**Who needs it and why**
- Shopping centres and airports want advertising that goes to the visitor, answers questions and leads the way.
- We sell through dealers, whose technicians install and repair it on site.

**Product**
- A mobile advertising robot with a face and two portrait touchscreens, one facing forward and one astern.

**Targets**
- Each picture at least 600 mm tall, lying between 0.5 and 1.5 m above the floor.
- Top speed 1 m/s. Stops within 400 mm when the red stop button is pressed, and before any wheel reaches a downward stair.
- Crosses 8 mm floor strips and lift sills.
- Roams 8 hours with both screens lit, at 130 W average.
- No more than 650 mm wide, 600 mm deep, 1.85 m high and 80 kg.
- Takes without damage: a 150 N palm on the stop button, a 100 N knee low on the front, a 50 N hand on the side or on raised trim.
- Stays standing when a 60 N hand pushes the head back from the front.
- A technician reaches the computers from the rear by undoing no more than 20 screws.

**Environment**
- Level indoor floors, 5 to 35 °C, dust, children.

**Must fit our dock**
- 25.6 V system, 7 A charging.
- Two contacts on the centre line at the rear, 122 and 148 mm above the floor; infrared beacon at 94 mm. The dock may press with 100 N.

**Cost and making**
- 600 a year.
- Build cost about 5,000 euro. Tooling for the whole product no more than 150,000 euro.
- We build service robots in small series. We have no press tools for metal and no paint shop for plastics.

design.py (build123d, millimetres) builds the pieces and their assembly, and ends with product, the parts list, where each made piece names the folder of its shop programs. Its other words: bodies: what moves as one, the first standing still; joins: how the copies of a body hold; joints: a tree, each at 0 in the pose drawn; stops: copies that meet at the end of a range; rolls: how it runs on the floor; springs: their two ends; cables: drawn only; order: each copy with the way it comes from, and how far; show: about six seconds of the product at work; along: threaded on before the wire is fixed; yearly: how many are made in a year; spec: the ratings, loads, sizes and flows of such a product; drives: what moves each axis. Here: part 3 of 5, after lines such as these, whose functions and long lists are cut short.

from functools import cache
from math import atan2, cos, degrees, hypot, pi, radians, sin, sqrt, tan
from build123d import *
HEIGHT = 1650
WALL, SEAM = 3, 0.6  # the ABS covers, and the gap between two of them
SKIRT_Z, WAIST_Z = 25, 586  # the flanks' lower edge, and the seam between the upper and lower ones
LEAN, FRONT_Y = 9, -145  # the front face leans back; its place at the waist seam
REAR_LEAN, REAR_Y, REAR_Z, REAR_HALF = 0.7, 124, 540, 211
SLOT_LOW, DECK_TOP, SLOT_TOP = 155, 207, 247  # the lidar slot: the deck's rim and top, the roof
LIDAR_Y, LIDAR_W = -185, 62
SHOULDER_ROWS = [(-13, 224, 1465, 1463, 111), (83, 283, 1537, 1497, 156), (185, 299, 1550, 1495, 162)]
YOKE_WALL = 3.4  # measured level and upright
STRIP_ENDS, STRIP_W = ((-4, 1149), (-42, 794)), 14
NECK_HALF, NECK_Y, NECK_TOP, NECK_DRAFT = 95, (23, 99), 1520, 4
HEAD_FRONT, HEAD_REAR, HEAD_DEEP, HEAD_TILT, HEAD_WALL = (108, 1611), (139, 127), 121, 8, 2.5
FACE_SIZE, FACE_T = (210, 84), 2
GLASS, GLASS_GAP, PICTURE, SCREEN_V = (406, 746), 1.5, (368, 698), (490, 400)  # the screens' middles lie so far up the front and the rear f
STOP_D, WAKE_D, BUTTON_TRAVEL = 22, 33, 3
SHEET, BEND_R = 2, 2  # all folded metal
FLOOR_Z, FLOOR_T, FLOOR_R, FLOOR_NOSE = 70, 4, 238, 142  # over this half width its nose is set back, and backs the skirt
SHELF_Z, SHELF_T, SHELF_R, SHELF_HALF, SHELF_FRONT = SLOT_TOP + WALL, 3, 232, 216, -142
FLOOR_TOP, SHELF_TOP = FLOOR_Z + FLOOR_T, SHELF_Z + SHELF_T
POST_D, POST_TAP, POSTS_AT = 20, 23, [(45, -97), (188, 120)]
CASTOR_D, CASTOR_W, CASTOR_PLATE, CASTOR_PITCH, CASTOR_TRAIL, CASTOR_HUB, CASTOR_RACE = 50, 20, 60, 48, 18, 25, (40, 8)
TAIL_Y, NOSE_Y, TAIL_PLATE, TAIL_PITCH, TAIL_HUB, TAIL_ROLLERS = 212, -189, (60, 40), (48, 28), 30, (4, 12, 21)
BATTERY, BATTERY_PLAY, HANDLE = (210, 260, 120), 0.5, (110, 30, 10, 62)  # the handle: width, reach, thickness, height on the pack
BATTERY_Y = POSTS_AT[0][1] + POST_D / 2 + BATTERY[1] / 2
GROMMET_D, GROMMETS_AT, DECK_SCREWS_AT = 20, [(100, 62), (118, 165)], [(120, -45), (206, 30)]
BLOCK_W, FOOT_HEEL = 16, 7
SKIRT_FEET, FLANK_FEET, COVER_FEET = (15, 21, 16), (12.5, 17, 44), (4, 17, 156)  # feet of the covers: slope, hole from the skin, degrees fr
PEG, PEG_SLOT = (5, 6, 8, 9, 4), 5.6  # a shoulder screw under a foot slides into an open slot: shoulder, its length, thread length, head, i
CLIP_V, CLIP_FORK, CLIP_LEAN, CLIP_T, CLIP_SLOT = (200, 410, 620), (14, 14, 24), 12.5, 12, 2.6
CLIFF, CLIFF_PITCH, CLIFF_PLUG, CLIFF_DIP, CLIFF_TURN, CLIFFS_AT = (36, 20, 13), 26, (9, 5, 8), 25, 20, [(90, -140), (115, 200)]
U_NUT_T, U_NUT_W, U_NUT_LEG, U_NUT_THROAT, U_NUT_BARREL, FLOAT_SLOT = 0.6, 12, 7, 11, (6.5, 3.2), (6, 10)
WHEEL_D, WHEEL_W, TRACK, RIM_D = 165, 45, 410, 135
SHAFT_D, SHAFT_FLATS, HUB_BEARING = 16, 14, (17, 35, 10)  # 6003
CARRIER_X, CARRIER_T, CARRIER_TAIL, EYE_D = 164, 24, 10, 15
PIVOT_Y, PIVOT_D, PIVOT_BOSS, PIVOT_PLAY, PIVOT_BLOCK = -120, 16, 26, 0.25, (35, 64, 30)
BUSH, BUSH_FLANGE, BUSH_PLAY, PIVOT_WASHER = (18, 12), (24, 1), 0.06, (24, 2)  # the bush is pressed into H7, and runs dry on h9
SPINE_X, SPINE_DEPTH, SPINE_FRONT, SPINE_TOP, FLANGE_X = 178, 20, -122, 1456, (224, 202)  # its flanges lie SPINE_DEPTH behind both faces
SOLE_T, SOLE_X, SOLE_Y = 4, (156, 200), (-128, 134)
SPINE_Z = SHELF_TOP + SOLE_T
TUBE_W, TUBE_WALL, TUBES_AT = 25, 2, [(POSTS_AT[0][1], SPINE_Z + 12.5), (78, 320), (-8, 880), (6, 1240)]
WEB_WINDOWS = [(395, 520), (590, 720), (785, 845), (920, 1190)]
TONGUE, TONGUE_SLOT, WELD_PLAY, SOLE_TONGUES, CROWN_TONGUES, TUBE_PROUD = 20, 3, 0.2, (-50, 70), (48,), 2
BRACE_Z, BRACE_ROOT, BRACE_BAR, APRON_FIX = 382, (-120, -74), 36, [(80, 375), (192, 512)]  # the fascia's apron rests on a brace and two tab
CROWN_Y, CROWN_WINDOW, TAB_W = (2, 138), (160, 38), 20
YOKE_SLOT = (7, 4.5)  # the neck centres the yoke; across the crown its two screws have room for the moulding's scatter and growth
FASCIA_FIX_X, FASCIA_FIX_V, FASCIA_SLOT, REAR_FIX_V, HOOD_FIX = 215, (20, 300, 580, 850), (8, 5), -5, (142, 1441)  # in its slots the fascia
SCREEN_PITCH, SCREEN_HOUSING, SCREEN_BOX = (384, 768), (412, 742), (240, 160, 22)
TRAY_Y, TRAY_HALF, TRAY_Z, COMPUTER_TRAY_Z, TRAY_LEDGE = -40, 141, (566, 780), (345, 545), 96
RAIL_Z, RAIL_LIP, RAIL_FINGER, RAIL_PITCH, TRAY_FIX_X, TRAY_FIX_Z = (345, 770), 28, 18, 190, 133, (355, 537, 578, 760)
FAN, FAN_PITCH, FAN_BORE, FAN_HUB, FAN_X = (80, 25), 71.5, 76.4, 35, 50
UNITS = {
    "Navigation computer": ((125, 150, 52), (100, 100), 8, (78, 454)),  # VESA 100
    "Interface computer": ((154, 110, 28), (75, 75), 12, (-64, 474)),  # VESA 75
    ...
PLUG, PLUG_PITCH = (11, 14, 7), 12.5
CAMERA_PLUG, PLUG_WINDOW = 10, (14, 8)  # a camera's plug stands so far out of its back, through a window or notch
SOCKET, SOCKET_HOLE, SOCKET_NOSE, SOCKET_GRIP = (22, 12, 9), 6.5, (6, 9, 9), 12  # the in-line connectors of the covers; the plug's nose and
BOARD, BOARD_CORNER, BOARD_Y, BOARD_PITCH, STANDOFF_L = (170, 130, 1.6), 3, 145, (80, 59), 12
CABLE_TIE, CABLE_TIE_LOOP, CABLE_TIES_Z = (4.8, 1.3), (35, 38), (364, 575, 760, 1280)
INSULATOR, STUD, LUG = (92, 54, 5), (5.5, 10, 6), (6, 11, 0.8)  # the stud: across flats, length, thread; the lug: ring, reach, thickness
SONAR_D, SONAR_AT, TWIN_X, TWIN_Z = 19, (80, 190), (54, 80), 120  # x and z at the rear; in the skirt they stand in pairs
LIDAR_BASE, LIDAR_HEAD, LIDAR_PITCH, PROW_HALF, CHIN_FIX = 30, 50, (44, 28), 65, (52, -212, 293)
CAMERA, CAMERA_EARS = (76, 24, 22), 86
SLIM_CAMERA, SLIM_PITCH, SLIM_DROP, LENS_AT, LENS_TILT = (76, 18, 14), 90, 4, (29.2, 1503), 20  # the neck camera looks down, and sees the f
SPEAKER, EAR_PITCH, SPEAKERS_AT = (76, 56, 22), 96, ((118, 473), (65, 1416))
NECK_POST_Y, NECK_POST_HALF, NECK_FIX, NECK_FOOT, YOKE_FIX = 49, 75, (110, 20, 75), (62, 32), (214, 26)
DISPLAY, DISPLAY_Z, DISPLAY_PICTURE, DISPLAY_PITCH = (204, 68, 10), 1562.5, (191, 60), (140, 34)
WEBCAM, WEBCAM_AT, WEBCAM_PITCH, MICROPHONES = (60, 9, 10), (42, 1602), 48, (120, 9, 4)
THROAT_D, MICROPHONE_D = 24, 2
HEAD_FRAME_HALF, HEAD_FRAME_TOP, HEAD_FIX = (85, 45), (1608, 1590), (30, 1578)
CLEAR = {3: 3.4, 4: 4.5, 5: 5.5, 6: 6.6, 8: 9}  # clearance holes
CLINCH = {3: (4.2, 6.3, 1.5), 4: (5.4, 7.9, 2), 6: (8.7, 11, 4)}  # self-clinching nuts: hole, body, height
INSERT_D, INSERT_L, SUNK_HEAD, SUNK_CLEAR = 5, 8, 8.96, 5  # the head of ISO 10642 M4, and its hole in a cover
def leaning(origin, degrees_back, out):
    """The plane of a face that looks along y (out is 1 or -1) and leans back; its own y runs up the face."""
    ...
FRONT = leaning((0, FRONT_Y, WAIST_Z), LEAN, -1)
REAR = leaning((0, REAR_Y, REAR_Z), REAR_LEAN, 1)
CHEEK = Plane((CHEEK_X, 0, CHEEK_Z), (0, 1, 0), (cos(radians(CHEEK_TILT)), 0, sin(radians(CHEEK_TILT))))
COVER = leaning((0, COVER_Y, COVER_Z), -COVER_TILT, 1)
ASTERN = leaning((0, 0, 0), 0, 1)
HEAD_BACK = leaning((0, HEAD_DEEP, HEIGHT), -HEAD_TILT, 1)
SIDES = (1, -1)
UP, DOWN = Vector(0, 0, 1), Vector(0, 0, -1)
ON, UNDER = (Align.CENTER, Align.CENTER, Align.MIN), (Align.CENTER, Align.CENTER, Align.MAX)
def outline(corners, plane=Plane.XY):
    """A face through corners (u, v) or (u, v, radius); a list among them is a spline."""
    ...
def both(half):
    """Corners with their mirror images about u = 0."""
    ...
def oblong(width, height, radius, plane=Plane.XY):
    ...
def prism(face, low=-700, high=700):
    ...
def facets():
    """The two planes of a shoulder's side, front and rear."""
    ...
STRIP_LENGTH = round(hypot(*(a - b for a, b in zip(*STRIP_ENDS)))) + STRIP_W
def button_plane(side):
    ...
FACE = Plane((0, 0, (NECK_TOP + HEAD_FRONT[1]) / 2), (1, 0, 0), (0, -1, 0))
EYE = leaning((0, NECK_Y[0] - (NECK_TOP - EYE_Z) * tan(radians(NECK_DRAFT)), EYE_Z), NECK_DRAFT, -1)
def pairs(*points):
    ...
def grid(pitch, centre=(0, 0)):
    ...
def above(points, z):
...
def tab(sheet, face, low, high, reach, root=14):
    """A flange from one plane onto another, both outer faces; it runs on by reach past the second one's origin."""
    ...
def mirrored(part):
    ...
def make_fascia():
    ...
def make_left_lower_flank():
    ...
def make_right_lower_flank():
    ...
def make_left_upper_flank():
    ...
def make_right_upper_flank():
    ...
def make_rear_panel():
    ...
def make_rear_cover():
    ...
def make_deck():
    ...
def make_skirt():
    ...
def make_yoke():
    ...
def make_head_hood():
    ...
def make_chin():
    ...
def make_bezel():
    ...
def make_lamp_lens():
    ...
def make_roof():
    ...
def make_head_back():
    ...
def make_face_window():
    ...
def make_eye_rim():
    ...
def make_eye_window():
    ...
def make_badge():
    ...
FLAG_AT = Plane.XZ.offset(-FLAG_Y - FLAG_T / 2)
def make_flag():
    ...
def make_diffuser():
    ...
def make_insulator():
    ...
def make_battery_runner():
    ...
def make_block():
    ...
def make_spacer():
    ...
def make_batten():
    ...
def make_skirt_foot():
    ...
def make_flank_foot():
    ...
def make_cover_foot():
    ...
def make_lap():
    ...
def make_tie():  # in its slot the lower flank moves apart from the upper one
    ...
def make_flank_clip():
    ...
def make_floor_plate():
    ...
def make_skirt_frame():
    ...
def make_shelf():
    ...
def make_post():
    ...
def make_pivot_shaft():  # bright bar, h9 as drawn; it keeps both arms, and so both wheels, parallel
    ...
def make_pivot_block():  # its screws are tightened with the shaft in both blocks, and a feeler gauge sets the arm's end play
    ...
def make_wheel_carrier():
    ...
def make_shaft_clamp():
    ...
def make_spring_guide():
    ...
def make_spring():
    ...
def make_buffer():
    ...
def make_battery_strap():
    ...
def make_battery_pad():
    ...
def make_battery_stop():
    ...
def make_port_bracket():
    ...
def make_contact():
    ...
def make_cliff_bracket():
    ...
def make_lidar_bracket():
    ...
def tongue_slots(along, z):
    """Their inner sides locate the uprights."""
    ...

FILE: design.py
def make_sole():
    bar = [POSTS_AT[0][1] + s * (TUBE_W / 2 + 6) for s in SIDES]
    with BuildPart() as sole:
        extrude(outline(both([(SOLE_X[0] - 15, bar[1], 6), (SOLE_X[0], SOLE_Y[0], 6), (SOLE_X[1], SOLE_Y[0], 10), (SOLE_X[1], SOLE_Y[1], 10), (SOLE_X[0], SOLE_Y[1], 10), (SOLE_X[0], bar[0], 20)]),
                        Plane.XY.offset(SHELF_TOP)), SOLE_T)
        drill(SPINE_SCREWS, CLEAR[8])
        tongue_slots(SOLE_TONGUES, SPINE_Z)
    return sole.part


TUBE_HALF = SPINE_X + SHEET + TUBE_PROUD


def make_cross_tube():
    with BuildPart() as tube:
        with BuildSketch(Plane.YZ):
            RectangleRounded(TUBE_W, TUBE_W, 2 * TUBE_WALL)
            RectangleRounded(TUBE_W - 2 * TUBE_WALL, TUBE_W - 2 * TUBE_WALL, TUBE_WALL, mode=Mode.SUBTRACT)
        extrude(amount=TUBE_HALF, both=True)
        drill(above(pairs((POSTS_AT[0][0], 0)), TUBE_W / 2), 15, 4)
        drill(above(pairs((POSTS_AT[0][0], 0)), -TUBE_W / 2), CLEAR[8], 4)
    return tube.part


@cache
def make_left_upright():
    web = Plane((SPINE_X, 0, 0), (0, -1, 0), (-1, 0, 0))
    edge = lambda face, z, more=0: (met(face.offset(-SPINE_DEPTH - SHEET - BEND_R - 1 - more), (0, 0, z), (0, 1, 0)).origin.Y, z)
    knee = WAIST_Z + (SPINE_FRONT - edge(FRONT, WAIST_Z)[0]) / tan(radians(LEAN))
    ends = [(FASCIA_FIX_V[0] - 22, SCREEN_V[0] + SCREEN_PITCH[1] / 2 + 8), (SPINE_Z + 20 - REAR_Z, SPINE_TOP - 4 - REAR_Z)]
    with BuildPart() as upright:
        with BuildSketch(Plane.YZ.offset(SPINE_X)):
            add(outline([(SPINE_FRONT, SPINE_Z), edge(REAR, SPINE_Z), edge(REAR, SPINE_TOP), edge(FRONT, SPINE_TOP), (SPINE_FRONT, knee)]))
            for along, z, deep in ((SOLE_TONGUES, SPINE_Z, SOLE_T), (CROWN_TONGUES, SPINE_TOP, SHEET)):
                with Locations(*((y, z) for y in along)):
                    Rectangle(TONGUE, 2 * (deep - WELD_PLAY))
            for low, high in WEB_WINDOWS:
                near = lambda z: (max(edge(FRONT, z, 28)[0], SPINE_FRONT + 28), z)
                add(outline([(*corner, 15) for corner in (near(low), edge(REAR, low, 28), edge(REAR, high, 28), near(high))]), mode=Mode.SUBTRACT)
            with Locations((sum(BRACE_ROOT) / 2, BRACE_Z - SHEET / 2)):
                Rectangle(TONGUE + 2 * WELD_PLAY, SHEET + 2 * WELD_PLAY, mode=Mode.SUBTRACT)
        extrude(amount=SHEET)
        flanges = [Plane(face.offset(-SPINE_DEPTH).origin + Vector(x, 0, 0), face.x_dir, face.z_dir) for face, x in zip((FRONT, REAR), FLANGE_X)]
        for flange, (low, high), way in zip(flanges, ends, SIDES):
            tab(web, flange, *sorted((-way * low, -way * high)), 0)
        tab(flanges[0], Plane(WAIST_SEATS[0]), -TAB_W / 2, TAB_W / 2, U_NUT_THROAT - 1)
        tab(flanges[1].offset(-SHEET).reverse(), Plane(LAP_SEATS[0]), -TAB_W / 2, TAB_W / 2, U_NUT_THROAT - 1, 36)
        tab(web, Plane(APRON_BLOCKS[2]).reverse(), -TAB_W / 2, TAB_W / 2, 9, 30)
        drill(FRONT_SCREEN_SCREWS + REAR_SCREEN_SCREWS, CLINCH[4][0], 6)
        slots([WAIST_SEATS[0], LAP_SEATS[0], REAR_SEATS[0]], *FLOAT_SLOT)
        drill(FASCIA_SOCKETS + STRIP_SOCKETS, SOCKET_HOLE, 4)
        extrude([oblong(TUBE_W + WELD_PLAY, TUBE_W + WELD_PLAY, 1, Plane((SPINE_X, y, z), (0, 1, 0), (1, 0, 0))) for y, z in TUBES_AT], SHEET, mode=Mode.SUBTRACT)
        drill(RAIL_SCREWS, CLEAR[4], 4)
        slots(FASCIA_SCREWS + APRON_SCREWS, *FASCIA_SLOT[::-1])
        with Locations(*CABLE_TIES[::2]), GridLocations(1, CABLE_TIE_LOOP[1] + CABLE_TIE[1], 1, 2):
            Box(4 * SHEET, 3, CABLE_TIE[0] + 1.2, mode=Mode.SUBTRACT)
        with Locations(*FLANK_CLIPS[::2]), Locations((-CLIP_FORK[1] - WELD_PLAY, 0)):  # each clip bottoms in a notch
            Box(10, 2 * SHEET, CLIP_T + 6, align=(Align.MIN, Align.CENTER, Align.CENTER), mode=Mode.SUBTRACT)
    return upright.part


def make_right_upright():
    return mirrored(make_left_upright())


def make_apron_brace():
    top, face = Plane.XY.offset(BRACE_Z), Plane(APRON_BLOCKS[0]).reverse()
    half, nose = APRON_FIX[0][0] + 16, met(face, (0, 0, BRACE_Z), (0, 1, 0)).origin.Y + 4
    tongue = [(x, sum(BRACE_ROOT) / 2 + s * TONGUE / 2) for x, s in ((SPINE_X, -1), (TUBE_HALF, -1), (TUBE_HALF, 1), (SPINE_X, 1))]
    with BuildPart() as brace:
        extrude(outline(both([(half + 4, nose, 2), (SPINE_X, BRACE_ROOT[0]), *tongue, (SPINE_X, BRACE_ROOT[1]), (SPINE_X - 8, BRACE_ROOT[1], 4), (half - 12, nose + BRACE_BAR, 20)]), top), SHEET, DOWN)
        tab(top, face.shift_origin(met(face, (0, 0, face.origin.Z), (0, 1, 0)).origin), -half, half, 10)
        slots(APRON_SCREWS[:2], *FASCIA_SLOT[::-1])
    return brace.part


def make_crown_plate():
    top, under = Plane.XY.offset(CROWN_TOP), Plane((0, 0, SPINE_TOP), z_dir=DOWN)
    edge = lambda facet, y: (met(facet.offset(-WALL - 8), (0, y, CROWN_TOP), (1, 0, 0)).origin.X, y)
    ahead, aft = facets()
    with BuildPart() as plate:
        rear = HOOD_FIX[0] + TAB_W
        extrude(outline(both([(*edge(ahead, CROWN_Y[0]), 2), edge(ahead, SHOULDER_ROWS[1][0]), edge(aft, SHOULDER_ROWS[1][0] + 5), (*edge(aft, CROWN_Y[1] + 2), 2),
                              (rear + 20, CROWN_Y[1] + 2, 5), (rear, CROWN_Y[1] + 15, 5)]), Plane.XY.offset(SPINE_TOP)), SHEET)
        for places, sheet in ((SHOULDER_SEATS[:2], top), (SHOULDER_SEATS[2:], under), (sunk(HOOD_SCREWS, WALL), top)):
            for place in places:
                tab(sheet, Plane(place), -TAB_W / 2, TAB_W / 2, 9)
        with Locations((0, NECK_FIX[2])):
            pad(*CROWN_WINDOW, 8, 0, HEIGHT, Mode.SUBTRACT)
        drill(CROWN_GROMMETS, GROMMET_D)
        drill(HOOD_SCREWS + NECK_FOOT_SCREWS, CLINCH[4][0])
        slots(SHOULDER_SEATS, *FLOAT_SLOT)
        drill(HOOD_SOCKETS + PATCH_SOCKETS, SOCKET_HOLE)
        slots(YOKE_SCREWS, *YOKE_SLOT)
        tongue_slots(CROWN_TONGUES, SPINE_TOP)
    return plate.part


# ---- Folded brackets ----
def make_tray_rail():  # the right one is the left one turned over; between its fingers lie the heads of the units' screws
    half, reach = (RAIL_Z[1] - RAIL_Z[0]) / 2, SPINE_X - TRAY_FIX_X + RAIL_FINGER / 2
    fingers = [z - sum(RAIL_Z) / 2 for z in TRAY_FIX_Z]
    with BuildPart() as rail:
        fold([(-reach, -SHEET), (0, -SHEET), (0, RAIL_LIP)], Plane.XY, -half, half)
        for low, high in zip(fingers, fingers[1:]):
            with Locations(ASTERN.location * Pos(reach, (low + high) / 2)):
                pad(2 * (reach - SPINE_X + TRAY_HALF + 3), high - low - RAIL_FINGER, 4, -4, 4, Mode.SUBTRACT)
        drill(within([RAILS[0].inverse()], COMPUTER_TRAY_SCREWS + TRAY_SCREWS) + RAIL_HOLES, CLINCH[4][0], 6)
    return rail.part


def tray_plate(low, high, screws, unit_screws):
    """Its slots take up the spine's width."""
    extrude(outline(both([(TRAY_HALF, low, 3), (TRAY_HALF, high, 3)]), TRAY), -SHEET)
    slots(screws, *FASCIA_SLOT)
    drill(unit_screws, CLEAR[4], 4)


def make_tray():
    with BuildPart() as tray:
        tray_plate(TRAY_Z[0], TRAY_Z[1] - SHEET - BEND_R - 1, TRAY_SCREWS, TRAY_UNIT_SCREWS)
        tab(leaning((0, TRAY_Y, 0), 0, -1), Plane((0, TRAY_Y, TRAY_Z[1])), -FAN_X - FAN[0] / 2 - 8, FAN_X + FAN[0] / 2 + 8, TRAY_LEDGE)
        drill(sunk(FAN_SCREWS, FAN[1]), CLINCH[4][0], 6)
        drill(sunk(FANS, -FAN[1]), FAN_BORE - 0.4, 4)
    return tray.part


def make_computer_tray():
    with BuildPart() as tray:
        tray_plate(*COMPUTER_TRAY_Z, COMPUTER_TRAY_SCREWS, COMPUTER_SCREWS)
    return tray.part


def make_neck_post():
    seat, top = Plane(NECK_CAMERA).offset(-SLIM_CAMERA[2] - SHEET), NECK_TOP - WALL - SHEET
    knee, brow = met(seat, (0, NECK_POST_Y + SHEET, 0), UP).origin, met(seat, (0, 0, top), (0, 1, 0)).origin
    with BuildPart() as post:
        fold([(NECK_FOOT[1] - 10, CROWN_TOP), (knee.Y, CROWN_TOP), (knee.Y, knee.Z), (brow.Y, top), (NECK_Y[1] - 6, top)], Plane.YZ, -NECK_POST_HALF, NECK_POST_HALF)
        drill(NECK_FOOT_SCREWS + NECK_SCREWS, CLEAR[4], 4)
        drill(NECK_CAMERA_SCREWS, CLINCH[4][0], 5)
        drill([THROAT], THROAT_D + 3)  # wider than in the covers, so that no cable lies on steel
        with Locations(NECK_CAMERA_LEAD):
            pad(*PLUG_WINDOW, 1, -4, 4, Mode.SUBTRACT)
    return post.part


def make_head_frame():
    stern = lambda z: (met(HEAD_BACK.offset(-WALL), (0, 0, z), (0, 1, 0)).origin.Y, z)
    with BuildPart() as frame:
        fold([(HEAD_FRAME_Y, HEAD_FRAME_TOP[0]), (HEAD_FRAME_Y, HEAD_FLOOR), (stern(HEAD_FLOOR)[0] - 5, HEAD_FLOOR)], Plane.YZ, -HEAD_FRAME_HALF[0], HEAD_FRAME_HALF[0])
        fold([(stern(HEAD_FLOOR)[0] - 15, HEAD_FLOOR), stern(HEAD_FLOOR), stern(HEAD_FRAME_TOP[1])], Plane.YZ, -HEAD_FRAME_HALF[1], HEAD_FRAME_HALF[1])
        drill(FACE_SCREWS, CLEAR[3], 4)
        with Locations(*WEBCAMS), Locations((0, PLUG_WINDOW[1] / 2)):  # open to the top edge
            pad(PLUG_WINDOW[0], 2 * PLUG_WINDOW[1] + 2, 1, -4, 4, Mode.SUBTRACT)
        drill(NECK_SCREWS + HEAD_SCREWS, CLINCH[4][0], 12)
        drill([THROAT], THROAT_D + 3)
        with Locations(DISPLAY_AT):
            pad(100, 50, 6, -4, 4, Mode.SUBTRACT)
    return frame.part


def make_power_board():
    with BuildPart() as board:
        pad(*BOARD[:2], BOARD_CORNER, 0, BOARD[2])
        drill(within([BOARD_AT.inverse()], BOARD_SCREWS), 3.2)
    return board.part


# ---- Bought units; their sizes ----
def ring(inner, outer, low, high):
    with BuildPart() as piece:
        turn([(inner / 2, low), (outer / 2, low), (outer / 2, high), (inner / 2, high)])
    return piece.part


HUB_SEAT = 10  # the bearings lie so far from the wheel's middle


def make_hub_stator():
    end, shoulder = CARRIER_X - CARRIER_T / 2 - 2 - TRACK / 2, CARRIER_X + CARRIER_T / 2 - TRACK / 2
    journal, outer = HUB_BEARING[0] / 2, HUB_SEAT + HUB_BEARING[2]
    stack = [(11, HUB_SEAT), (11, 4), (38, 4), (38, 13), (56, 13)]
    with BuildPart() as stator:
        turn([(4, end), (SHAFT_D / 2 - 0.5, end), (SHAFT_D / 2, end + 0.5), (SHAFT_D / 2, shoulder), (11, shoulder), (11, -outer), (journal, -outer), (journal, -HUB_SEAT),
              *((r, -z) for r, z in stack), *stack[::-1], (journal, HUB_SEAT), (journal, outer - 0.5), (0, outer - 0.5), (0, end + 6), (4, end + 6)])
        with Locations(*((0, s * (SHAFT_FLATS / 2 + 2), shoulder) for s in SIDES)):
            Box(SHAFT_D, 4, 40, align=UNDER, mode=Mode.SUBTRACT)
    return stator.part


def make_hub_rotor():
    half, race, outer = WHEEL_W / 2, HUB_BEARING[1] / 2, HUB_SEAT + HUB_BEARING[2]
    inside = [(race, outer), (race, HUB_SEAT), (22, HUB_SEAT), (26, 17), (56.5, 17)]
    cover = [(24, half), (30, half - 2.5), (54, half - 2.5), (58, half), (RIM_D / 2, half)]
    with BuildPart() as rotor:
        turn([(12, -half), *((r, -z) for r, z in cover), *cover[::-1], (0, half), (0, outer + 0.5), (race - 2, outer + 0.5), (race - 2, outer), *inside,
              *((r, -z) for r, z in inside[::-1]), (race - 2, -outer), (12, -outer - 0.5)])
    return rotor.part


def make_tyre():
    with BuildPart() as tyre:
        turn([(RIM_D / 2, -WHEEL_W / 2), (WHEEL_D / 2, -WHEEL_W / 2, 12), (WHEEL_D / 2, WHEEL_W / 2, 12), (RIM_D / 2, WHEEL_W / 2)])
    return tyre.part


def make_inner_ring():
    return ring(HUB_BEARING[0], sum(HUB_BEARING[:2]) / 2 - 0.1, HUB_SEAT, HUB_SEAT + HUB_BEARING[2])


def make_outer_ring():
    return ring(sum(HUB_BEARING[:2]) / 2, HUB_BEARING[1], HUB_SEAT, HUB_SEAT + HUB_BEARING[2])


CASTOR_AXLE = Location((-CASTOR_TRAIL, 0, CASTOR_D / 2 - FLOOR_Z), (90, 0, 0))
CASTOR_CROWN = -SHEET - CASTOR_RACE[1]


def make_castor_plate():
    with BuildPart() as plate:
        pad(CASTOR_PLATE, CASTOR_PLATE, 5, -SHEET, 0)
        drill(above(grid((CASTOR_PITCH,) * 2), 0), 6.2)
        turn([(0, -SHEET), (14.5, -SHEET), (18.5, -5.9), (4, -5.9), (4, CASTOR_CROWN - 2.1), (6, CASTOR_CROWN - 2.1), (3.5, CASTOR_CROWN - 4), (0, CASTOR_CROWN - 4)])  # upper race and king pin
    return plate.part

def make_castor_fork():
    with BuildPart() as fork:
        with BuildSketch(Plane.XZ):
            with Locations((-CASTOR_TRAIL, CASTOR_D / 2 - FLOOR_Z)):
                Circle(8)
            with Locations((0, CASTOR_CROWN - 4)):
                Rectangle(CASTOR_RACE[0], 8)
            make_hull()
        extrude(amount=CASTOR_HUB / 2 + SHEET, both=True)
        with Locations((0, 0, CASTOR_CROWN - SHEET)):
            Box(2 * CASTOR_D, CASTOR_HUB, FLOOR_Z, align=UNDER, mode=Mode.SUBTRACT)
        turn([(0, CASTOR_CROWN), (CASTOR_RACE[0] / 2, CASTOR_CROWN), (18.5, -6), (0, -6)])  # lower race
        drill([Pos(0, 0, CASTOR_CROWN)], 8.2)
        with Locations(CASTOR_AXLE):
            Cylinder(3, CASTOR_HUB + 2 * SHEET)
        for side in SIDES:  # the axle's head and nut
            with BuildSketch(Plane(CASTOR_AXLE).offset(side * (CASTOR_HUB / 2 + SHEET))):
                RegularPolygon(5, 6, major_radius=False)
            extrude(amount=side * 4)
    return fork.part


def make_castor_wheel():
    half = [(3.1, CASTOR_HUB / 2 - 0.2), (7.5, CASTOR_HUB / 2 - 0.2), (7.5, 4), (17, 4), (19, CASTOR_W / 2), (CASTOR_D / 2, CASTOR_W / 2, 3)]
    with BuildPart() as wheel:
        turn(half + [(r, -z, *rest) for r, z, *rest in half[::-1]])
    return wheel.part


TAIL_AXLE = Location((0, 0, CASTOR_D / 2 - FLOOR_Z), (0, 90, 0))


def make_omni_fork():
    with BuildPart() as fork:
        with BuildSketch(Plane.YZ):
            with Locations((0, CASTOR_D / 2 - FLOOR_Z)):
                Circle(8)
            Rectangle(TAIL_PLATE[1], SHEET, align=(Align.CENTER, Align.MAX))
            make_hull()
        extrude(amount=TAIL_HUB / 2 + SHEET, both=True)
        Box(TAIL_HUB, TAIL_PLATE[1], FLOOR_Z, align=UNDER, mode=Mode.SUBTRACT)
        pad(*TAIL_PLATE, 5, -SHEET, 0)
        drill(above(grid(TAIL_PITCH), 0), 6.2, SHEET)
        with Locations(TAIL_AXLE):
            Cylinder(3, TAIL_HUB + 2 * SHEET)
        for side in SIDES:  # the axle's head and nut
            with BuildSketch(Plane(TAIL_AXLE).offset(side * (TAIL_HUB / 2 + SHEET))):
                RegularPolygon(5, 6, major_radius=False)
            extrude(amount=side * 4)
    return fork.part


def make_omni_wheel():
    (count, d, length), row = TAIL_ROLLERS, TAIL_HUB / 4
    ring_r = (CASTOR_D - d) / 2
    with BuildPart() as roller:
        with BuildSketch():
            with Locations((-ring_r, 0)):
                Circle(CASTOR_D / 2)
            Rectangle(d, length, align=(Align.MIN, Align.CENTER), mode=Mode.INTERSECT)
            Rectangle(1.5, length + 6, align=(Align.MIN, Align.CENTER))
        revolve(axis=Axis.Y)
    with BuildPart() as wheel:
        Cylinder(ring_r - d / 2 - 1, TAIL_HUB - 0.4)
        for z, start in ((row, 0), (-row, 180 / count)):
            with Locations((0, 0, z)), PolarLocations(ring_r, count, start):
                add(roller.part)
            with Locations((0, 0, z)), PolarLocations(ring_r - 3, count, start + 180 / count):
                Box(16, 9, 8)
        Hole(3.1)
    return wheel.part


def make_bush():
    (outer, length), (flange, thickness), bore = BUSH, BUSH_FLANGE, PIVOT_D + BUSH_PLAY
    with BuildPart() as bush:
        turn([(bore / 2, thickness - length), (outer / 2 - 0.5, thickness - length), (outer / 2, thickness - length + 0.8), (outer / 2, 0), (flange / 2, 0), (flange / 2, thickness),
              (bore / 2 + 0.3, thickness), (bore / 2, thickness - 0.3)])
    return bush.part


def make_socket():
    with BuildPart() as socket:
        Box(*SOCKET, align=ON)
        turn([(0, 0), (SOCKET_HOLE / 2 - 0.05, 0), (SOCKET_HOLE / 2 - 0.05, -SHEET - 0.2), (SOCKET_HOLE / 2 + 0.4, -SHEET - 0.2), (2.2, -6), (0, -6)])  # its split clip
        Box(2, 2 * SOCKET_HOLE, 6, align=UNDER, mode=Mode.SUBTRACT)
        with Locations(MOUTH):
            Box(*(size + 0.2 for size in SOCKET_NOSE), align=UNDER, mode=Mode.SUBTRACT)
            with Locations((-SOCKET[2] / 4, 0, -3.9)):  # the window of the catch, which also keys the plug
                Box(SOCKET[2] / 2, 4.4, 3.2, align=UNDER, mode=Mode.SUBTRACT)
    return socket.part


def make_plug():
    with BuildPart() as plug:
        Box(SOCKET[2] - 1, SOCKET[1], SOCKET_GRIP, align=ON)
        Box(*SOCKET_NOSE, align=UNDER)
        add(prism(outline([(-SOCKET_NOSE[0] / 2, -4), (-SOCKET_NOSE[0] / 2 - 0.6, -4), (-SOCKET_NOSE[0] / 2, -7)], Plane.XZ), -2, 2))
    return plug.part


def make_grommet(sheet):
    with BuildPart() as grommet:
        turn([(7.5, 2, 0.4), (12.5, 2, 0.8), (12.5, 0), (GROMMET_D / 2, 0), (GROMMET_D / 2, -sheet), (12.5, -sheet), (12.5, -sheet - 2, 0.8), (7.5, -sheet - 2, 0.4)])
    return grommet.part


@cache
def make_cable_tie():
    """Closed through two slots and round a riser; its head lies on the outside of the web."""
    (width, strap), (deep, wide) = CABLE_TIE, CABLE_TIE_LOOP
    loop = lambda by: outline([(by, wide / 2 + by, 0.3 + by), (-deep - by, wide / 2 + by, 6 + by), (-deep - by, -wide / 2 - by, 6 + by), (by, -wide / 2 - by, 0.3 + by)])
    with BuildPart() as tie:
        extrude(loop(strap), width / 2, both=True)
        Box(5.6, 8, 7.9, align=(Align.MIN, Align.CENTER, Align.CENTER))
        extrude(loop(0), width, both=True, mode=Mode.SUBTRACT)
    return tie.part


def plug_places(length, count, z):
    """A row of plugs on the lower end of a case; z of each looks along its cable."""
    return [Location(((k - (count - 1) / 2) * PLUG_PITCH, -length / 2 - PLUG[1], z), (90, 0, 0)) for k in range(count)]


def plugs(places):
    with Locations(*places):
        Box(PLUG[0], PLUG[2], PLUG[1] + 1, align=UNDER)


def unit(name, fins=0):
    (width, length, height), pitch, count, _ = UNITS[name]
    with BuildPart() as case:
        pad(width, length, 3, 0, height)
        if fins:
            with Locations((0, 0, height)), GridLocations(7, 1, width // 7 - 2, 1):
                Box(4, length, 2 * fins, mode=Mode.SUBTRACT)
        plugs(plug_places(length, count, height / 2))
        drill(above(grid(pitch), 0), 4)
    return case.part


def make_navigation_computer():
    return unit("Navigation computer", 14)


def make_interface_computer():
    return unit("Interface computer", 6)


def make_usb_hub():
    return unit("USB hub")


def make_amplifier():
    return unit("Amplifier", 6)


def make_ethernet_splitter():
    return unit("Ethernet splitter")


def make_ultrasonic_board():
    return unit("Ultrasonic board")


def make_light_controller():
    return unit("Light controller")


def make_converter():
    return unit("Converter", 10)


def make_motor_driver():
    return unit("Motor driver", 6)


def make_inertial_unit():
    return unit("Inertial unit")


BATTERY_AT = Location((0, BATTERY_Y, BATTERY_Z), (0, 0, 180))
BATTERY_PLUGS = plug_places(BATTERY[1], 3, BATTERY[2] - 25)


def make_battery():
    width, reach, bar, height = HANDLE
    with BuildPart() as pack:
        pad(*BATTERY[:2], 6, 0, BATTERY[2])
        chamfer(pack.edges().group_by(Axis.Z)[-1], 2)
        plugs(BATTERY_PLUGS)
        with Locations((0, -BATTERY[1] / 2, height)):
            pad(width, 2 * reach, 12, -bar / 2, bar / 2)
        with Locations((0, -BATTERY[1] / 2, height)):
            Box(width - 2 * bar, reach - bar + 2, bar, align=(Align.CENTER, Align.MAX, Align.CENTER), mode=Mode.SUBTRACT)
    return pack.part


SCREEN_PLUGS = plug_places(SCREEN_BOX[1], 3, -SPINE_DEPTH - SCREEN_BOX[2] / 2)


def make_screen():
    with BuildPart() as screen:
        pad(*GLASS, 7, -WALL - 1, 0)
        pad(*SCREEN_HOUSING, 2, -SPINE_DEPTH, -WALL - 1)
        pad(SCREEN_PITCH[0] + 16, SCREEN_PITCH[1] + 16, 4, -SPINE_DEPTH, SHEET - SPINE_DEPTH)
        pad(*SCREEN_BOX[:2], 4, -SPINE_DEPTH - SCREEN_BOX[2], -SPINE_DEPTH)
        Box(PICTURE[0] + 2.4, PICTURE[1] + 2.4, 2, mode=Mode.SUBTRACT)
        plugs(SCREEN_PLUGS)
        drill(above(grid(SCREEN_PITCH), -SPINE_DEPTH), CLEAR[4], 4)
    return screen.part


def make_screen_panel():
    with BuildPart() as panel:
        Box(*PICTURE, 1, align=UNDER)
    return panel.part


def make_fan_frame():
    side, depth = FAN
    with BuildPart() as frame:
        for z in (0, depth - 4):
            pad(side, side, 3.5, z, z + 4)
        Cylinder(side / 2 - 0.2, depth, align=ON)
        Hole(FAN_BORE / 2)
        Cylinder(FAN_HUB / 2, 3, align=ON)
        with PolarLocations(0, 2, angular_range=180):
            Box(side - 2, 4, 3, align=ON)
        drill(above(grid((FAN_PITCH,) * 2), 0), 4.3, depth)
    return frame.part


def make_fan_rotor():
    with BuildPart() as rotor:
        with Locations((0, 0, 3.4)):
            Cylinder(FAN_HUB / 2, FAN[1] - 4, align=ON)
        with Locations((0, 0, FAN[1] / 2 + 1.5)), PolarLocations(FAN_HUB / 2 + 7.5, 7):
            Box(22, 18, 1, rotation=(55, 0, 0))
    return rotor.part


def make_lidar():
    with BuildPart() as lidar:
        pad(LIDAR_W - 2, LIDAR_W - 2, 4, 0, LIDAR_BASE)
        turn([(0, 0), (LIDAR_W / 2 - 1.5, 0), (LIDAR_W / 2 - 1.5, LIDAR_BASE + LIDAR_HEAD, 3), (0, LIDAR_BASE + LIDAR_HEAD)])
        Cylinder(6, 8, align=UNDER)
        drill(above(grid(LIDAR_PITCH), 0), 3)
    return lidar.part


def make_depth_camera():
    width, height, depth = CAMERA
    with BuildPart() as camera:
        pad(width, height, 4, -depth, 0)
        pad(CAMERA_EARS + 8, 10, 4, -SHEET, 0)
        drill(above([(-24, 0), (-8, 0), (24, 0)], 0), 9, 0.6)  # projector and two lenses
        drill(above(pairs((CAMERA_EARS / 2, 0)), 0), 3.2)
        with Locations((0, 0, -depth)):
            Cylinder(4, 6, align=UNDER)
    return camera.part


def make_neck_camera():
    width, height, depth = SLIM_CAMERA
    with BuildPart() as camera:
        pad(width, height, 3, -depth, 0)
        drill(above([(-24, 0), (-8, 0), (24, 0)], 0), 7, 0.6)  # projector and two lenses
        with Locations((0, -SLIM_DROP, -depth)):
            pad(SLIM_PITCH + 10, 10, 4, 0, SHEET)
            Box(PLUG[0], PLUG[2], CAMERA_PLUG, align=UNDER)
        drill(within([NECK_CAMERA.inverse()], NECK_CAMERA_SCREWS), CLEAR[4])
    return camera.part


def sleeve():
    """An ultrasonic sensor in its barbed sleeve."""
    turn([(0, 0.8), (7.5, 0.8), (7.5, 1.2), (SONAR_D / 2 + 1.5, 1.2, 0.8), (SONAR_D / 2 + 1.5, 0), (SONAR_D / 2 + 0.25, 0), (SONAR_D / 2 + 0.25, -WALL - 0.5),
          (SONAR_D / 2 + 0.8, -WALL - 0.5), (SONAR_D / 2 - 0.3, -9), (SONAR_D / 2 - 0.3, -14), (SONAR_D / 2 - 1, -16), (0, -16)])


def make_sonar():
    with BuildPart() as sonar:
        sleeve()
    return sonar.part


def make_angled_sonar():  # its face undoes the skirt's slope, so that it looks out level
    with BuildPart() as sonar:
        sleeve()
        with Locations(Location((0, 0, -1.2), (-SKIRT_FEET[0], 0, 0))):
            Cylinder(7, 6, align=ON, mode=Mode.SUBTRACT)
    return sonar.part


def make_cliff_sensor():
    with BuildPart() as sensor:
        pad(*CLIFF[:2], 3, 0, CLIFF[2])
        Box(*CLIFF_PLUG, align=UNDER)
        drill(above(pairs((4, 0)), CLIFF[2]), 6, 0.6)  # its two lenses
        drill(above(pairs((CLIFF_PITCH / 2, 0)), 0), 3, 6)
    return sensor.part


def eared():
    """The case of a unit that stands on two blocks."""
    width, length, depth = SPEAKER
    pad(width, length, 5, -WALL - 3 - depth, -WALL - 3)
    pad(EAR_PITCH + 12, 12, 5, -SPINE_DEPTH - SHEET, -SPINE_DEPTH)
    drill(above(pairs((EAR_PITCH / 2, 0)), -SPINE_DEPTH), CLEAR[4])


def make_speaker():
    with BuildPart() as speaker:
        eared()
        turn([(0, -9), (7, -11), (21, -7), (23, -6.4), (25, -7), (25, 0), (0, 0)], Mode.SUBTRACT)
    return speaker.part


def make_lamp():
    with BuildPart() as lamp:
        eared()
        pad(SPEAKER[0] - 6, SPEAKER[1] - 6, 3, -12, 0, Mode.SUBTRACT)
    return lamp.part


def make_light_bar():
    with BuildPart() as bar:
        pad(STRIP_W + 8, STRIP_LENGTH + 10, 3, -6, 0)
    return bar.part


def make_display():
    with BuildPart() as display:
        pad(*DISPLAY[:2], 2, 0, DISPLAY[2])
        pad(*DISPLAY_PICTURE, 0.5, DISPLAY[2] - 0.3, DISPLAY[2], Mode.SUBTRACT)
        pad(80, 36, 2, -8, 0)
        drill(above(grid(DISPLAY_PITCH), 0), 3, 6)
    return display.part


def make_webcam():
    with BuildPart() as camera:
        pad(*WEBCAM[:2], 2, 0, WEBCAM[2] - 3)
        Cylinder(4, WEBCAM[2], align=ON)
        Box(PLUG[0], PLUG[2], CAMERA_PLUG, align=UNDER)
        drill(above(pairs((WEBCAM_PITCH / 2, 0)), 0), 3, 6)
    return camera.part


def make_microphones():
    with BuildPart() as array:
        pad(*MICROPHONES[:2], 1, 0, MICROPHONES[2])
    return array.part


def make_beacon():
    with BuildPart() as receiver:
        pad(34, 16, 2, 0, 8)
        Cylinder(3, 10, align=ON)
        drill(above(pairs((12, 0)), 0), 3, 6)
    return receiver.part


def make_whip():
    with BuildPart() as antenna:
        turn([(0, 3), (10.05, 3), (10.05, 0), (14, 0), (14, 4), (5, 14), (3, 14), (3, 62, 2), (0, 62)])
    return antenna.part


def make_magnet():
    with BuildPart() as magnet:
        Cylinder(10, 3, align=ON)
    return magnet.part


def make_patch():
    with BuildPart() as antenna:
        pad(70, 12, 1, 0, 0.5)
    return antenna.part


def barrel(thread, flange, height, depth):
    """The body of a unit that a nut holds in a round hole."""
    turn([(0, height), (flange / 2 - 0.5, height), (flange / 2, height - 0.5), (flange / 2, 0), (thread / 2, 0), (thread / 2, -12), (thread / 2 - 1, -12), (thread / 2 - 1, -depth), (0, -depth)])


def make_stop_body():
    with BuildPart() as body:
        barrel(16, STOP_D - 2, 2, 30)
        drill([Location()], 10.1, 6)
    return body.part


def make_stop_head():
    under = 2 + BUTTON_TRAVEL
    with BuildPart() as knob:
        turn([(0, -2), (5, -2), (5, under), (STOP_D / 2, under), (STOP_D / 2, under + 6, 3), (6, under + 7.5), (0, under + 8)])
    return knob.part


def make_wake_body():
    with BuildPart() as body:
        barrel(22, WAKE_D, 3.5, 26)
        drill([Pos(0, 0, 3.5)], WAKE_D - 3.8, 2.7)
        drill([Location()], 12.1, 6)
    return body.part


def make_wake_cap():
    with BuildPart() as cap:
        turn([(0, -3), (6, -3), (6, 2.3), (WAKE_D / 2 - 2, 2.3), (WAKE_D / 2 - 2, 3.8, 0.4), (0, 3.8)])
    return cap.part


def make_charge_socket():  # GX16
    with BuildPart() as socket:
        barrel(16, 19, 6, 16)
        drill([Pos(0, 0, 6)], 13.2, 10)
        with Locations(*pairs((3.8, 0, -4))):
            Cylinder(1, 8, align=ON)
    return socket.part


def make_usb_socket():  # USB-A
    with BuildPart() as socket:
        barrel(16, 20, 2, 22)
        with Locations((0, 0, 2)):
            Box(12.5, 5.1, 9, align=UNDER, mode=Mode.SUBTRACT)
    return socket.part


def make_rocker():
    with BuildPart() as switch:
        Box(21, 15, 2, align=ON)
        Box(19, 12.7, 11, align=UNDER)
        add(prism(outline([(-8.3, 2), (8.3, 2), (8.3, 5), (-8.3, 3)], Plane.XZ), -5, 5))
        with Locations(*pairs((3.5, 0, -11))):
            Box(0.8, 4.8, 6, align=UNDER)
    return switch.part


# ---- Fasteners ----
def make_panel_nut(thread):
    with BuildPart() as nut:
        with BuildSketch():
            RegularPolygon((thread + 3) / 2, 6, major_radius=False)
            Circle(thread / 2, mode=Mode.SUBTRACT)
        extrude(amount=3)
    return nut.part


def screw(d, length, crown, key):
    height = crown[-1][1]
    with BuildPart() as piece:
        turn([(0, -length), (0.4 * d, -length), (d / 2, 0.1 * d - length), (d / 2, 0), *crown, (0, height)])
        with BuildSketch(Plane.XY.offset(height)):
            RegularPolygon(key / 2, 6, major_radius=False)
        extrude(amount=-0.55 * height, mode=Mode.SUBTRACT)
    return piece.part


@cache
def make_button_screw(d, length):  # ISO 7380
    head_d, height, key = {3: (5.7, 1.65, 2), 4: (7.6, 2.2, 2.5), 6: (10.5, 3.3, 4), 8: (14, 4.4, 5)}[d]
    return screw(d, length, [(head_d / 2, 0), (head_d / 2, 0.15 * height), (0.38 * head_d, 0.72 * height, d / 2), (0.21 * head_d + 0.3, height)], key)


@cache
def make_cap_screw(d, length):  # ISO 4762
    head_d, key = {4: (7, 3), 6: (10, 5), 8: (13, 6)}[d]
    return screw(d, length, [(head_d / 2, 0), (head_d / 2, 0.9 * d), (head_d / 2 - 0.1 * d, d)], key)


@cache
def make_sunk_screw(length):  # ISO 10642 M4
    with BuildPart() as piece:
        turn([(0, -length), (1.6, -length), (2, 0.4 - length), (2, 2 - SUNK_HEAD / 2), (SUNK_HEAD / 2, 0), (0, 0)])
        with BuildSketch():
            RegularPolygon(1.25, 6, major_radius=False)
        extrude(amount=-1.5, mode=Mode.SUBTRACT)
    return piece.part


@cache
def make_tapping_screw():
    with BuildPart() as piece:
        turn([(0, -9.5), (0.3, -9.5), (1.45, -7.2), (1.45, 0), (2.75, 0), (2.75, 1.4), (1.8, 2.4), (0, 2.4)])
        with Locations((0, 0, 2.4)), PolarLocations(0, 2, angular_range=180):
            Box(3, 0.7, 3, mode=Mode.SUBTRACT)
    return piece.part


@cache
def make_clinch_nut(d):
    hole, body, height = CLINCH[d]
    with BuildPart() as nut:
        turn([(d / 2, -0.9), (hole / 2, -0.9), (hole / 2, 0), (body / 2, 0), (body / 2, height), (d / 2, height)])
    return nut.part


def make_peg():  # ISO 7379
    shoulder, length, thread, head_d, height = PEG
    with BuildPart() as piece:
        turn([(0, -thread), (1.6, -thread), (2, 0.4 - thread), (2, -2), (1.5, -2), (1.5, 0), (shoulder / 2, 0), (shoulder / 2, length), (head_d / 2, length), (head_d / 2, length + height), (0, length + height)])
        with BuildSketch(Plane.XY.offset(length + height)):
            RegularPolygon(1.25, 6, major_radius=False)
        extrude(amount=-2, mode=Mode.SUBTRACT)
    return piece.part


def make_set_screw():  # ISO 4026 M6
    with BuildPart() as piece:
        turn([(0, -SET_SCREW), (2.4, -SET_SCREW), (3, 0.6 - SET_SCREW), (3, 0), (0, 0)])
        with BuildSketch():
            RegularPolygon(1.5, 6, major_radius=False)
        extrude(amount=-3, mode=Mode.SUBTRACT)
    return piece.part


def make_pivot_washer():  # ISO 7093 M8
    return ring(8.4, PIVOT_WASHER[0], 0, PIVOT_WASHER[1])


@cache
def make_u_nut():
    (barrel_d, barrel_l), back_x = U_NUT_BARREL, U_NUT_THROAT + SHEET / 2
    jaws = lambda by: [(-U_NUT_LEG, by), (back_x + by, by, SHEET / 2 + by), (back_x + by, -SHEET - by, SHEET / 2 + by), (-U_NUT_LEG, -SHEET - by)]
    with BuildPart() as nut:
        add(prism(outline(jaws(U_NUT_T) + jaws(0)[::-1], Plane.XZ), -U_NUT_W / 2, U_NUT_W / 2))
        with Locations((0, 0, -SHEET)):
            Cylinder(barrel_d / 2, barrel_l, align=UNDER)
        Hole(2)
        drill([Pos(0, 0, U_NUT_T)], SUNK_CLEAR, SHEET)
    return nut.part


def make_stud():
    flats, length, thread = STUD
    with BuildPart() as stud:
        with BuildSketch():
            RegularPolygon(flats / 2, 6, major_radius=False, rotation=30)
        extrude(amount=length)
        turn([(0, 0), (1.2, 0), (1.2, -0.75), (1.5, -0.75), (1.5, 0.3 - thread), (1.2, -thread), (0, -thread)])
        drill([Pos(0, 0, length)], 3, thread)
    return stud.part


def make_lug():  # DIN 46234
    eye, reach, thickness = LUG
    with BuildPart() as lug:
        Cylinder(eye / 2, thickness, align=ON)
        Box(reach, 3, thickness, align=(Align.MIN, Align.CENTER, Align.MIN))
        Hole(1.6)
        with Locations(Location((reach, 0, 2), (0, 90, 0))):
            Cylinder(2, 5, align=UNDER)
            Cylinder(1.15, 5, align=UNDER, mode=Mode.SUBTRACT)
    return lug.part


def make_spring_washer():  # DIN 127 B, pressed flat
    with BuildPart() as washer:
        add(ring(3.4, 6.2, 0, LUG[2]))
        Box(4, 0.25, 4, align=(Align.MIN, Align.CENTER, Align.CENTER), mode=Mode.SUBTRACT)
    return washer.part


def make_insert():
    return ring(4, INSERT_D, -INSERT_L, 0)


def make_standoff():
    return ring(3, CLINCH[3][0], 0, STANDOFF_L)


# ---- Where the copies of the repeated pieces are ----
HUB_RINGS = within(WHEELS, [Location(), Rot(180, 0, 0)])
CASTOR_NUTS, INSULATOR_NUTS = behind(CASTOR_SCREWS, SHEET + FLOOR_T), behind(INSULATOR_SCREWS, INSULATOR[2] + SHEET)
UPRIGHT_NUTS = behind(FRONT_SCREEN_SCREWS + REAR_SCREEN_SCREWS, 2 * SHEET)
CROWN_NUTS = behind(HOOD_SCREWS, WALL + SHEET) + behind(NECK_FOOT_SCREWS, 2 * SHEET)
RAIL_NUTS, TRAY_NUTS = behind(RAIL_SCREWS + COMPUTER_TRAY_SCREWS + TRAY_SCREWS, 2 * SHEET), behind(FAN_SCREWS, FAN[1] + SHEET)
HEAD_NUTS = behind(NECK_SCREWS, WALL + HEAD_WALL + 2 * SHEET) + behind(HEAD_SCREWS, WALL + SHEET)
SHELF_NUTS = behind(DECK_SCREWS, 2 * WALL + SHELF_T) + behind(PROW_SCREWS + CLIFF_FOOT_SCREWS, SHEET + SHELF_T)
NECK_NUTS = behind(NECK_CAMERA_SCREWS, 2 * SHEET)
SKIRT_INSERTS, FLANK_INSERTS, COVER_INSERTS = (behind(blocks, 0) + sunk(upper, -BLOCK_W) for blocks, upper in ((SKIRT_BLOCKS, BROW_BLOCKS), (FLANK_BLOCKS, CHEEK_BLOCKS), (COVER_BLOCKS, [])))
FASCIA_INSERTS, REAR_INSERTS = sunk(FASCIA_BLOCKS + APRON_BLOCKS + FRONT_EAR_BLOCKS, 0), sunk(REAR_EAR_BLOCKS, 0)
LAP_INSERTS = sunk(LAPS[:-2], 0.1)
CHIN_INSERTS, YOKE_INSERTS = sunk(CHIN_SCREWS, SHEET), sunk(YOKE_SCREWS, SHEET)
SPACERS = behind(REAR_SCREWS, SPINE_DEPTH - U_NUT_T)
BUTTON_WALL = YOKE_WALL * button_plane(1).z_dir.Z
SOCKET_NUTS, (STOP_NUT,), (WAKE_NUT,) = behind([CHARGE_SOCKET, USB_SOCKET], SHEET), behind([STOP_BUTTON], YOKE_WALL), behind([WAKE_BUTTON], BUTTON_WALL)
DIFFUSERS, LIGHT_BARS = sunk(STRIPS, 0.5), sunk(STRIPS, 0.5)
COPIES = {
    "Post": POSTS, "Wheel carrier": CARRIERS, "Pivot block": PIVOT_BLOCKS, "Flanged bush": BUSHES, "Large washer": PIVOT_WASHERS, "Shaft clamp": CLAMPS, "Spring guide": GUIDES, "Spring": SPRINGS, "Buffer": BUFFERS,
    "Battery strap": STRAPS, "Battery runner": RUNNERS, "Cable tie": CABLE_TIES, "Contact": CONTACTS, "Stud": STUDS, "Lug": LUGS, "Spring washer": LUG_WASHERS,
    "Grommet": GROMMETS, "Crown grommet": CROWN_GROMMETS, "Standoff": STANDOFFS, "Cross tube": TUBES, "Bezel": BEZELS, "Depth camera": BASE_CAMERAS,
    "Ultrasonic sensor": REAR_SONARS, "Angled ultrasonic sensor": FRONT_SONARS, "Cliff sensor": CLIFF_SENSORS, "Cliff bracket": CLIFF_BRACKETS, "Speaker": FRONT_SPEAKERS + REAR_SPEAKERS, "USB camera": WEBCAMS,
    "Light bar": LIGHT_BARS, "Diffuser": DIFFUSERS, "Skirt foot": SKIRT_BLOCKS + BROW_BLOCKS, "Flank foot": FLANK_BLOCKS + CHEEK_BLOCKS, "Cover foot": COVER_BLOCKS, "Lap": LAPS, "Tie": TIES, "Flank clip": FLANK_CLIPS,
    "Block": FASCIA_BLOCKS + APRON_BLOCKS + FRONT_EAR_BLOCKS + REAR_EAR_BLOCKS, "Spacer": SPACERS, "Batten": BATTENS, "Tray rail": RAILS,

    "Cover socket": SKIRT_SOCKETS + STERN_SOCKETS + FASCIA_SOCKETS + STRIP_SOCKETS + HOOD_SOCKETS, "Antenna socket": PATCH_SOCKETS,
    "Cover plug": SKIRT_PLUGS + STERN_PLUGS + FASCIA_PLUGS + STRIP_PLUGS + HOOD_PLUGS, "Antenna plug": PATCH_PLUGS,
    "U-nut M4": WAIST_SEATS + LAP_SEATS + REAR_SEATS + SHOULDER_SEATS,
    "Insert M4": SKIRT_INSERTS + FLANK_INSERTS + COVER_INSERTS + FASCIA_INSERTS + REAR_INSERTS + LAP_INSERTS + CHIN_INSERTS + YOKE_INSERTS,
    "Clinch nut M4": INSULATOR_NUTS + SHELF_NUTS + UPRIGHT_NUTS + CROWN_NUTS + RAIL_NUTS + TRAY_NUTS + NECK_NUTS + HEAD_NUTS,
    "Clinch nut M6": CASTOR_NUTS,
    "Panel nut M16": [*SOCKET_NUTS, STOP_NUT],
    "Panel nut M22": [WAKE_NUT],
    "Shoulder screw": CHEEK_PEGS + COVER_PEGS,
    "Tapping screw": CAMERA_SCREWS,
    "Screw M3x6": BEACON_SCREWS + BOARD_SCREWS + LIDAR_SCREWS + LUG_SCREWS + FACE_SCREWS + CLIFF_SCREWS,
    "Screw M3x12": CONTACT_SCREWS,
    "Screw M4x6": STRAP_SCREWS + FRAME_SCREWS,
    "Screw M4x8": (TRAY_UNIT_SCREWS + SHELF_UNIT_SCREWS + TRAY_SCREWS + FRONT_SCREEN_SCREWS + REAR_SCREEN_SCREWS + NECK_FOOT_SCREWS + FASCIA_SCREWS + APRON_SCREWS + FRONT_EAR_SCREWS
                   + REAR_EAR_SCREWS + NECK_CAMERA_SCREWS + CHIN_SCREWS + YOKE_SCREWS + PROW_SCREWS + HOOD_SCREWS + HEAD_SCREWS
                   + COMPUTER_SCREWS + COMPUTER_TRAY_SCREWS + RAIL_SCREWS + CLIFF_FOOT_SCREWS + BROW_SCREWS),
    "Screw M4x10": INSULATOR_SCREWS + SKIRT_SCREWS + FLANK_SCREWS,
    "Screw M4x12": NECK_SCREWS + DECK_SCREWS,
    "Sunk screw M4x10": RUNNER_SCREWS + COVER_SCREWS[:-2] + SHOULDER_SCREWS,
    "Sunk screw M4x20": WAIST_SCREWS,
    "Sunk screw M4x25": COVER_SCREWS[-2:],
    "Screw M4x25": REAR_SCREWS,
    "Cap screw M4x30": FAN_SCREWS,
    "Screw M6x10": CASTOR_SCREWS + PORT_SCREWS,
    "Screw M6x16": PIVOT_BLOCK_SCREWS,
    "Set screw M6x16": SET_SCREWS,
    "Screw M8x20": PIVOT_SCREWS,
    "Cap screw M6x16": GUIDE_SCREWS,
    "Cap screw M6x25": CLAMP_SCREWS + STOP_BAR_SCREWS,
    "Cap screw M8x25": POST_SCREWS + SPINE_SCREWS,
}


if __name__ == "__main__":
    assembly = Compound(children=[
        make_floor_plate(),  # Floor plate-1
        make_shelf(),  # Shelf-1
        *[place * make_post() for place in POSTS],  # Post
        *[place * make_castor_plate() for place in CASTORS],  # Castor plate
        *[place * make_castor_fork() for place in CASTORS],  # Castor fork
        *[place * make_castor_wheel() for place in within(CASTORS, [CASTOR_AXLE])],  # Castor wheel
        *[place * make_omni_fork() for place in OMNIS],  # Omni fork
        *[place * make_omni_wheel() for place in within(OMNIS, [TAIL_AXLE])],  # Omni wheel
        *[place * make_hub_stator() for place in WHEELS],  # Hub stator
        *[place * make_hub_rotor() for place in WHEELS],  # Hub rotor
        *[place * make_tyre() for place in WHEELS],  # Tyre
        *[place * make_inner_ring() for place in HUB_RINGS],  # Bearing inner ring
        *[place * make_outer_ring() for place in HUB_RINGS],  # Bearing outer ring
        *[place * make_wheel_carrier() for place in CARRIERS],  # Wheel carrier
        *[place * make_bush() for place in BUSHES],  # Flanged bush
        *[place * make_pivot_block() for place in PIVOT_BLOCKS],  # Pivot block
        PIVOT_AT * make_pivot_shaft(),  # Pivot shaft-1
        *[place * make_pivot_washer() for place in PIVOT_WASHERS],  # Large washer
        *[place * make_shaft_clamp() for place in CLAMPS],  # Shaft clamp
        *[place * make_spring_guide() for place in GUIDES],  # Spring guide
        *[place * make_spring() for place in SPRINGS],  # Spring
        *[place * make_buffer() for place in BUFFERS],  # Buffer
        BATTERY_AT * make_battery(),  # Battery-1
        *[place * make_battery_strap() for place in STRAPS],  # Battery strap
        *[place * make_battery_runner() for place in RUNNERS],  # Battery runner
        PAD_AT * make_battery_pad(),  # Battery pad-1
        STOP_BAR_AT * make_battery_stop(),  # Battery stop-1
        make_skirt_frame(),  # Skirt frame-1
        make_port_bracket(),  # Port bracket-1
        INSULATOR_AT * make_insulator(),  # Insulator-1
        *[place * make_contact() for place in CONTACTS],  # Contact
        *[place * make_stud() for place in STUDS],  # Stud
        *[place * make_lug() for place in LUGS],  # Lug
        *[place * make_spring_washer() for place in LUG_WASHERS],  # Spring washer
        MAIN_SWITCH * make_rocker(),  # Main switch-1
        CHARGE_SOCKET * make_charge_socket(),  # Charge socket-1
        USB_SOCKET * make_usb_socket(),  # USB socket-1
        BEACON * make_beacon(),  # Dock receiver-1
        *[place * make_grommet(SHELF_T) for place in GROMMETS],  # Grommet
        *[place * make_grommet(SHEET) for place in CROWN_GROMMETS],  # Crown grommet
        *[place * make_standoff() for place in STANDOFFS],  # Standoff
        BOARD_AT * make_power_board(),  # Power board-1
        UNIT_AT["Motor driver"] * make_motor_driver(),  # Motor driver-1
        UNIT_AT["Inertial unit"] * make_inertial_unit(),  # Inertial unit-1
        make_lidar_bracket(),  # Lidar bracket-1
        LIDAR * make_lidar(),  # Lidar-1
        *[place * make_depth_camera() for place in BASE_CAMERAS],  # Depth camera
        NECK_CAMERA * make_neck_camera(),  # Neck camera-1
        *[place * make_sonar() for place in REAR_SONARS],  # Ultrasonic sensor
        *[place * make_angled_sonar() for place in FRONT_SONARS],  # Angled ultrasonic sensor
        *[place * make_cliff_sensor() for place in CLIFF_SENSORS],  # Cliff sensor
        *[place * make_cliff_bracket() for place in CLIFF_BRACKETS],  # Cliff bracket
        make_sole(),  # Sole-1
        make_left_upright(),  # Left upright-1
        make_right_upright(),  # Right upright-1
        *[place * make_cross_tube() for place in TUBES],  # Cross tube
        make_apron_brace(),  # Apron brace-1
        make_crown_plate(),  # Crown plate-1
        *[place * make_cable_tie() for place in CABLE_TIES],  # Cable tie
        *[place * make_socket() for place in COPIES["Cover socket"]],  # Cover socket
        *[place * make_plug() for place in COPIES["Cover plug"]],  # Cover plug
        *[place * make_socket() for place in PATCH_SOCKETS],  # Antenna socket
        *[place * make_plug() for place in PATCH_PLUGS],  # Antenna plug
        *[place * make_tray_rail() for place in RAILS],  # Tray rail
        make_tray(),  # Tray-1
        make_computer_tray(),  # Computer tray-1
        UNIT_AT["Navigation computer"] * make_navigation_computer(),  # Navigation computer-1
        UNIT_AT["Interface computer"] * make_interface_computer(),  # Interface computer-1
        UNIT_AT["USB hub"] * make_usb_hub(),  # USB hub-1
        UNIT_AT["Amplifier"] * make_amplifier(),  # Amplifier-1
        UNIT_AT["Ethernet splitter"] * make_ethernet_splitter(),  # Ethernet splitter-1
        UNIT_AT["Ultrasonic board"] * make_ultrasonic_board(),  # Ultrasonic board-1
        UNIT_AT["Light controller"] * make_light_controller(),  # Light controller-1
        UNIT_AT["Converter"] * make_converter(),  # Converter-1
        *[place * make_fan_frame() for place in FANS],  # Fan frame
        *[place * make_fan_rotor() for place in FANS],  # Fan rotor
        *[place * make_screen() for place in SCREENS],  # Screen
        *[place * make_screen_panel() for place in SCREENS],  # Screen panel
        *[place * make_speaker() for place in COPIES["Speaker"]],  # Speaker
        LAMP_AT.location * make_lamp(),  # Lamp-1
        *[place * make_light_bar() for place in LIGHT_BARS],  # Light bar
        WHIP_AT * make_whip(),  # Whip antenna-1
        WHIP_AT * make_magnet(),  # Antenna magnet-1
        PATCH_AT * make_patch(),  # Patch antenna-1
        make_neck_post(),  # Neck post-1
        make_head_frame(),  # Head frame-1
        DISPLAY_AT * make_display(),  # Face display-1
        *[place * make_webcam() for place in WEBCAMS],  # USB camera
        MICROPHONES_AT * make_microphones(),  # Microphone array-1
        STOP_BUTTON * make_stop_body(),  # Stop switch-1
        STOP_BUTTON * make_stop_head(),  # Stop button-1
        WAKE_BUTTON * make_wake_body(),  # Wake switch-1
        WAKE_BUTTON * make_wake_cap(),  # Wake button-1
        FRONT.location * make_fascia(),  # Fascia-1
        ASTERN.location * make_rear_panel(),  # Rear panel-1
        CHEEK.location * make_left_lower_flank(),  # Left lower flank-1
        flipped(CHEEK).location * make_right_lower_flank(),  # Right lower flank-1
        SIDE.location * make_left_upper_flank(),  # Left upper flank-1
        flipped(SIDE).location * make_right_upper_flank(),  # Right upper flank-1
        COVER.location * make_rear_cover(),  # Rear cover-1
        DECK_PULL.location * make_deck(),  # Deck-1
        AHEAD.location * make_skirt(),  # Skirt-1
        Pos(0, 0, SLOT_TOP) * make_roof(),  # Slot roof-1
        AHEAD.location * make_chin(),  # Chin-1
        *[place * make_bezel() for place in BEZELS],  # Bezel
        YOKE_PULL.location * make_yoke(),  # Yoke-1
        HOOD_PULL.location * make_head_hood(),  # Head hood-1
        HEAD_BACK.offset(-WALL).location * make_head_back(),  # Head back-1
        FACE.offset(-FACE_T).location * make_face_window(),  # Face window-1
        EYE.location * make_eye_rim(),  # Neck window rim-1
        EYE.location * make_eye_window(),  # Neck window-1
        FRONT.location * make_lamp_lens(),  # Lamp lens-1
        BADGE_AT.location * make_badge(),  # Badge plate-1
        FLAG_AT.location * make_flag(),  # Flag-1
        *[place * make_diffuser() for place in DIFFUSERS],  # Diffuser
        *[place * make_block() for place in COPIES["Block"]],  # Block
        *[place * make_spacer() for place in SPACERS],  # Spacer
        *[place * make_batten() for place in BATTENS],  # Batten
        *[place * make_skirt_foot() for place in COPIES["Skirt foot"]],  # Skirt foot
        *[place * make_flank_foot() for place in COPIES["Flank foot"]],  # Flank foot
        *[place * make_cover_foot() for place in COVER_BLOCKS],  # Cover foot
        *[place * make_lap() for place in LAPS],  # Lap
        *[place * make_tie() for place in TIES],  # Tie
        *[place * make_flank_clip() for place in FLANK_CLIPS],  # Flank clip
        *[place * make_insert() for place in COPIES["Insert M4"]],  # Insert M4
        *[place * make_clinch_nut(4) for place in COPIES["Clinch nut M4"]],  # Clinch nut M4
        *[place * make_clinch_nut(6) for place in COPIES["Clinch nut M6"]],  # Clinch nut M6
        *[place * make_panel_nut(16) for place in COPIES["Panel nut M16"]],  # Panel nut M16
        *[place * make_u_nut() for place in COPIES["U-nut M4"]],  # U-nut M4
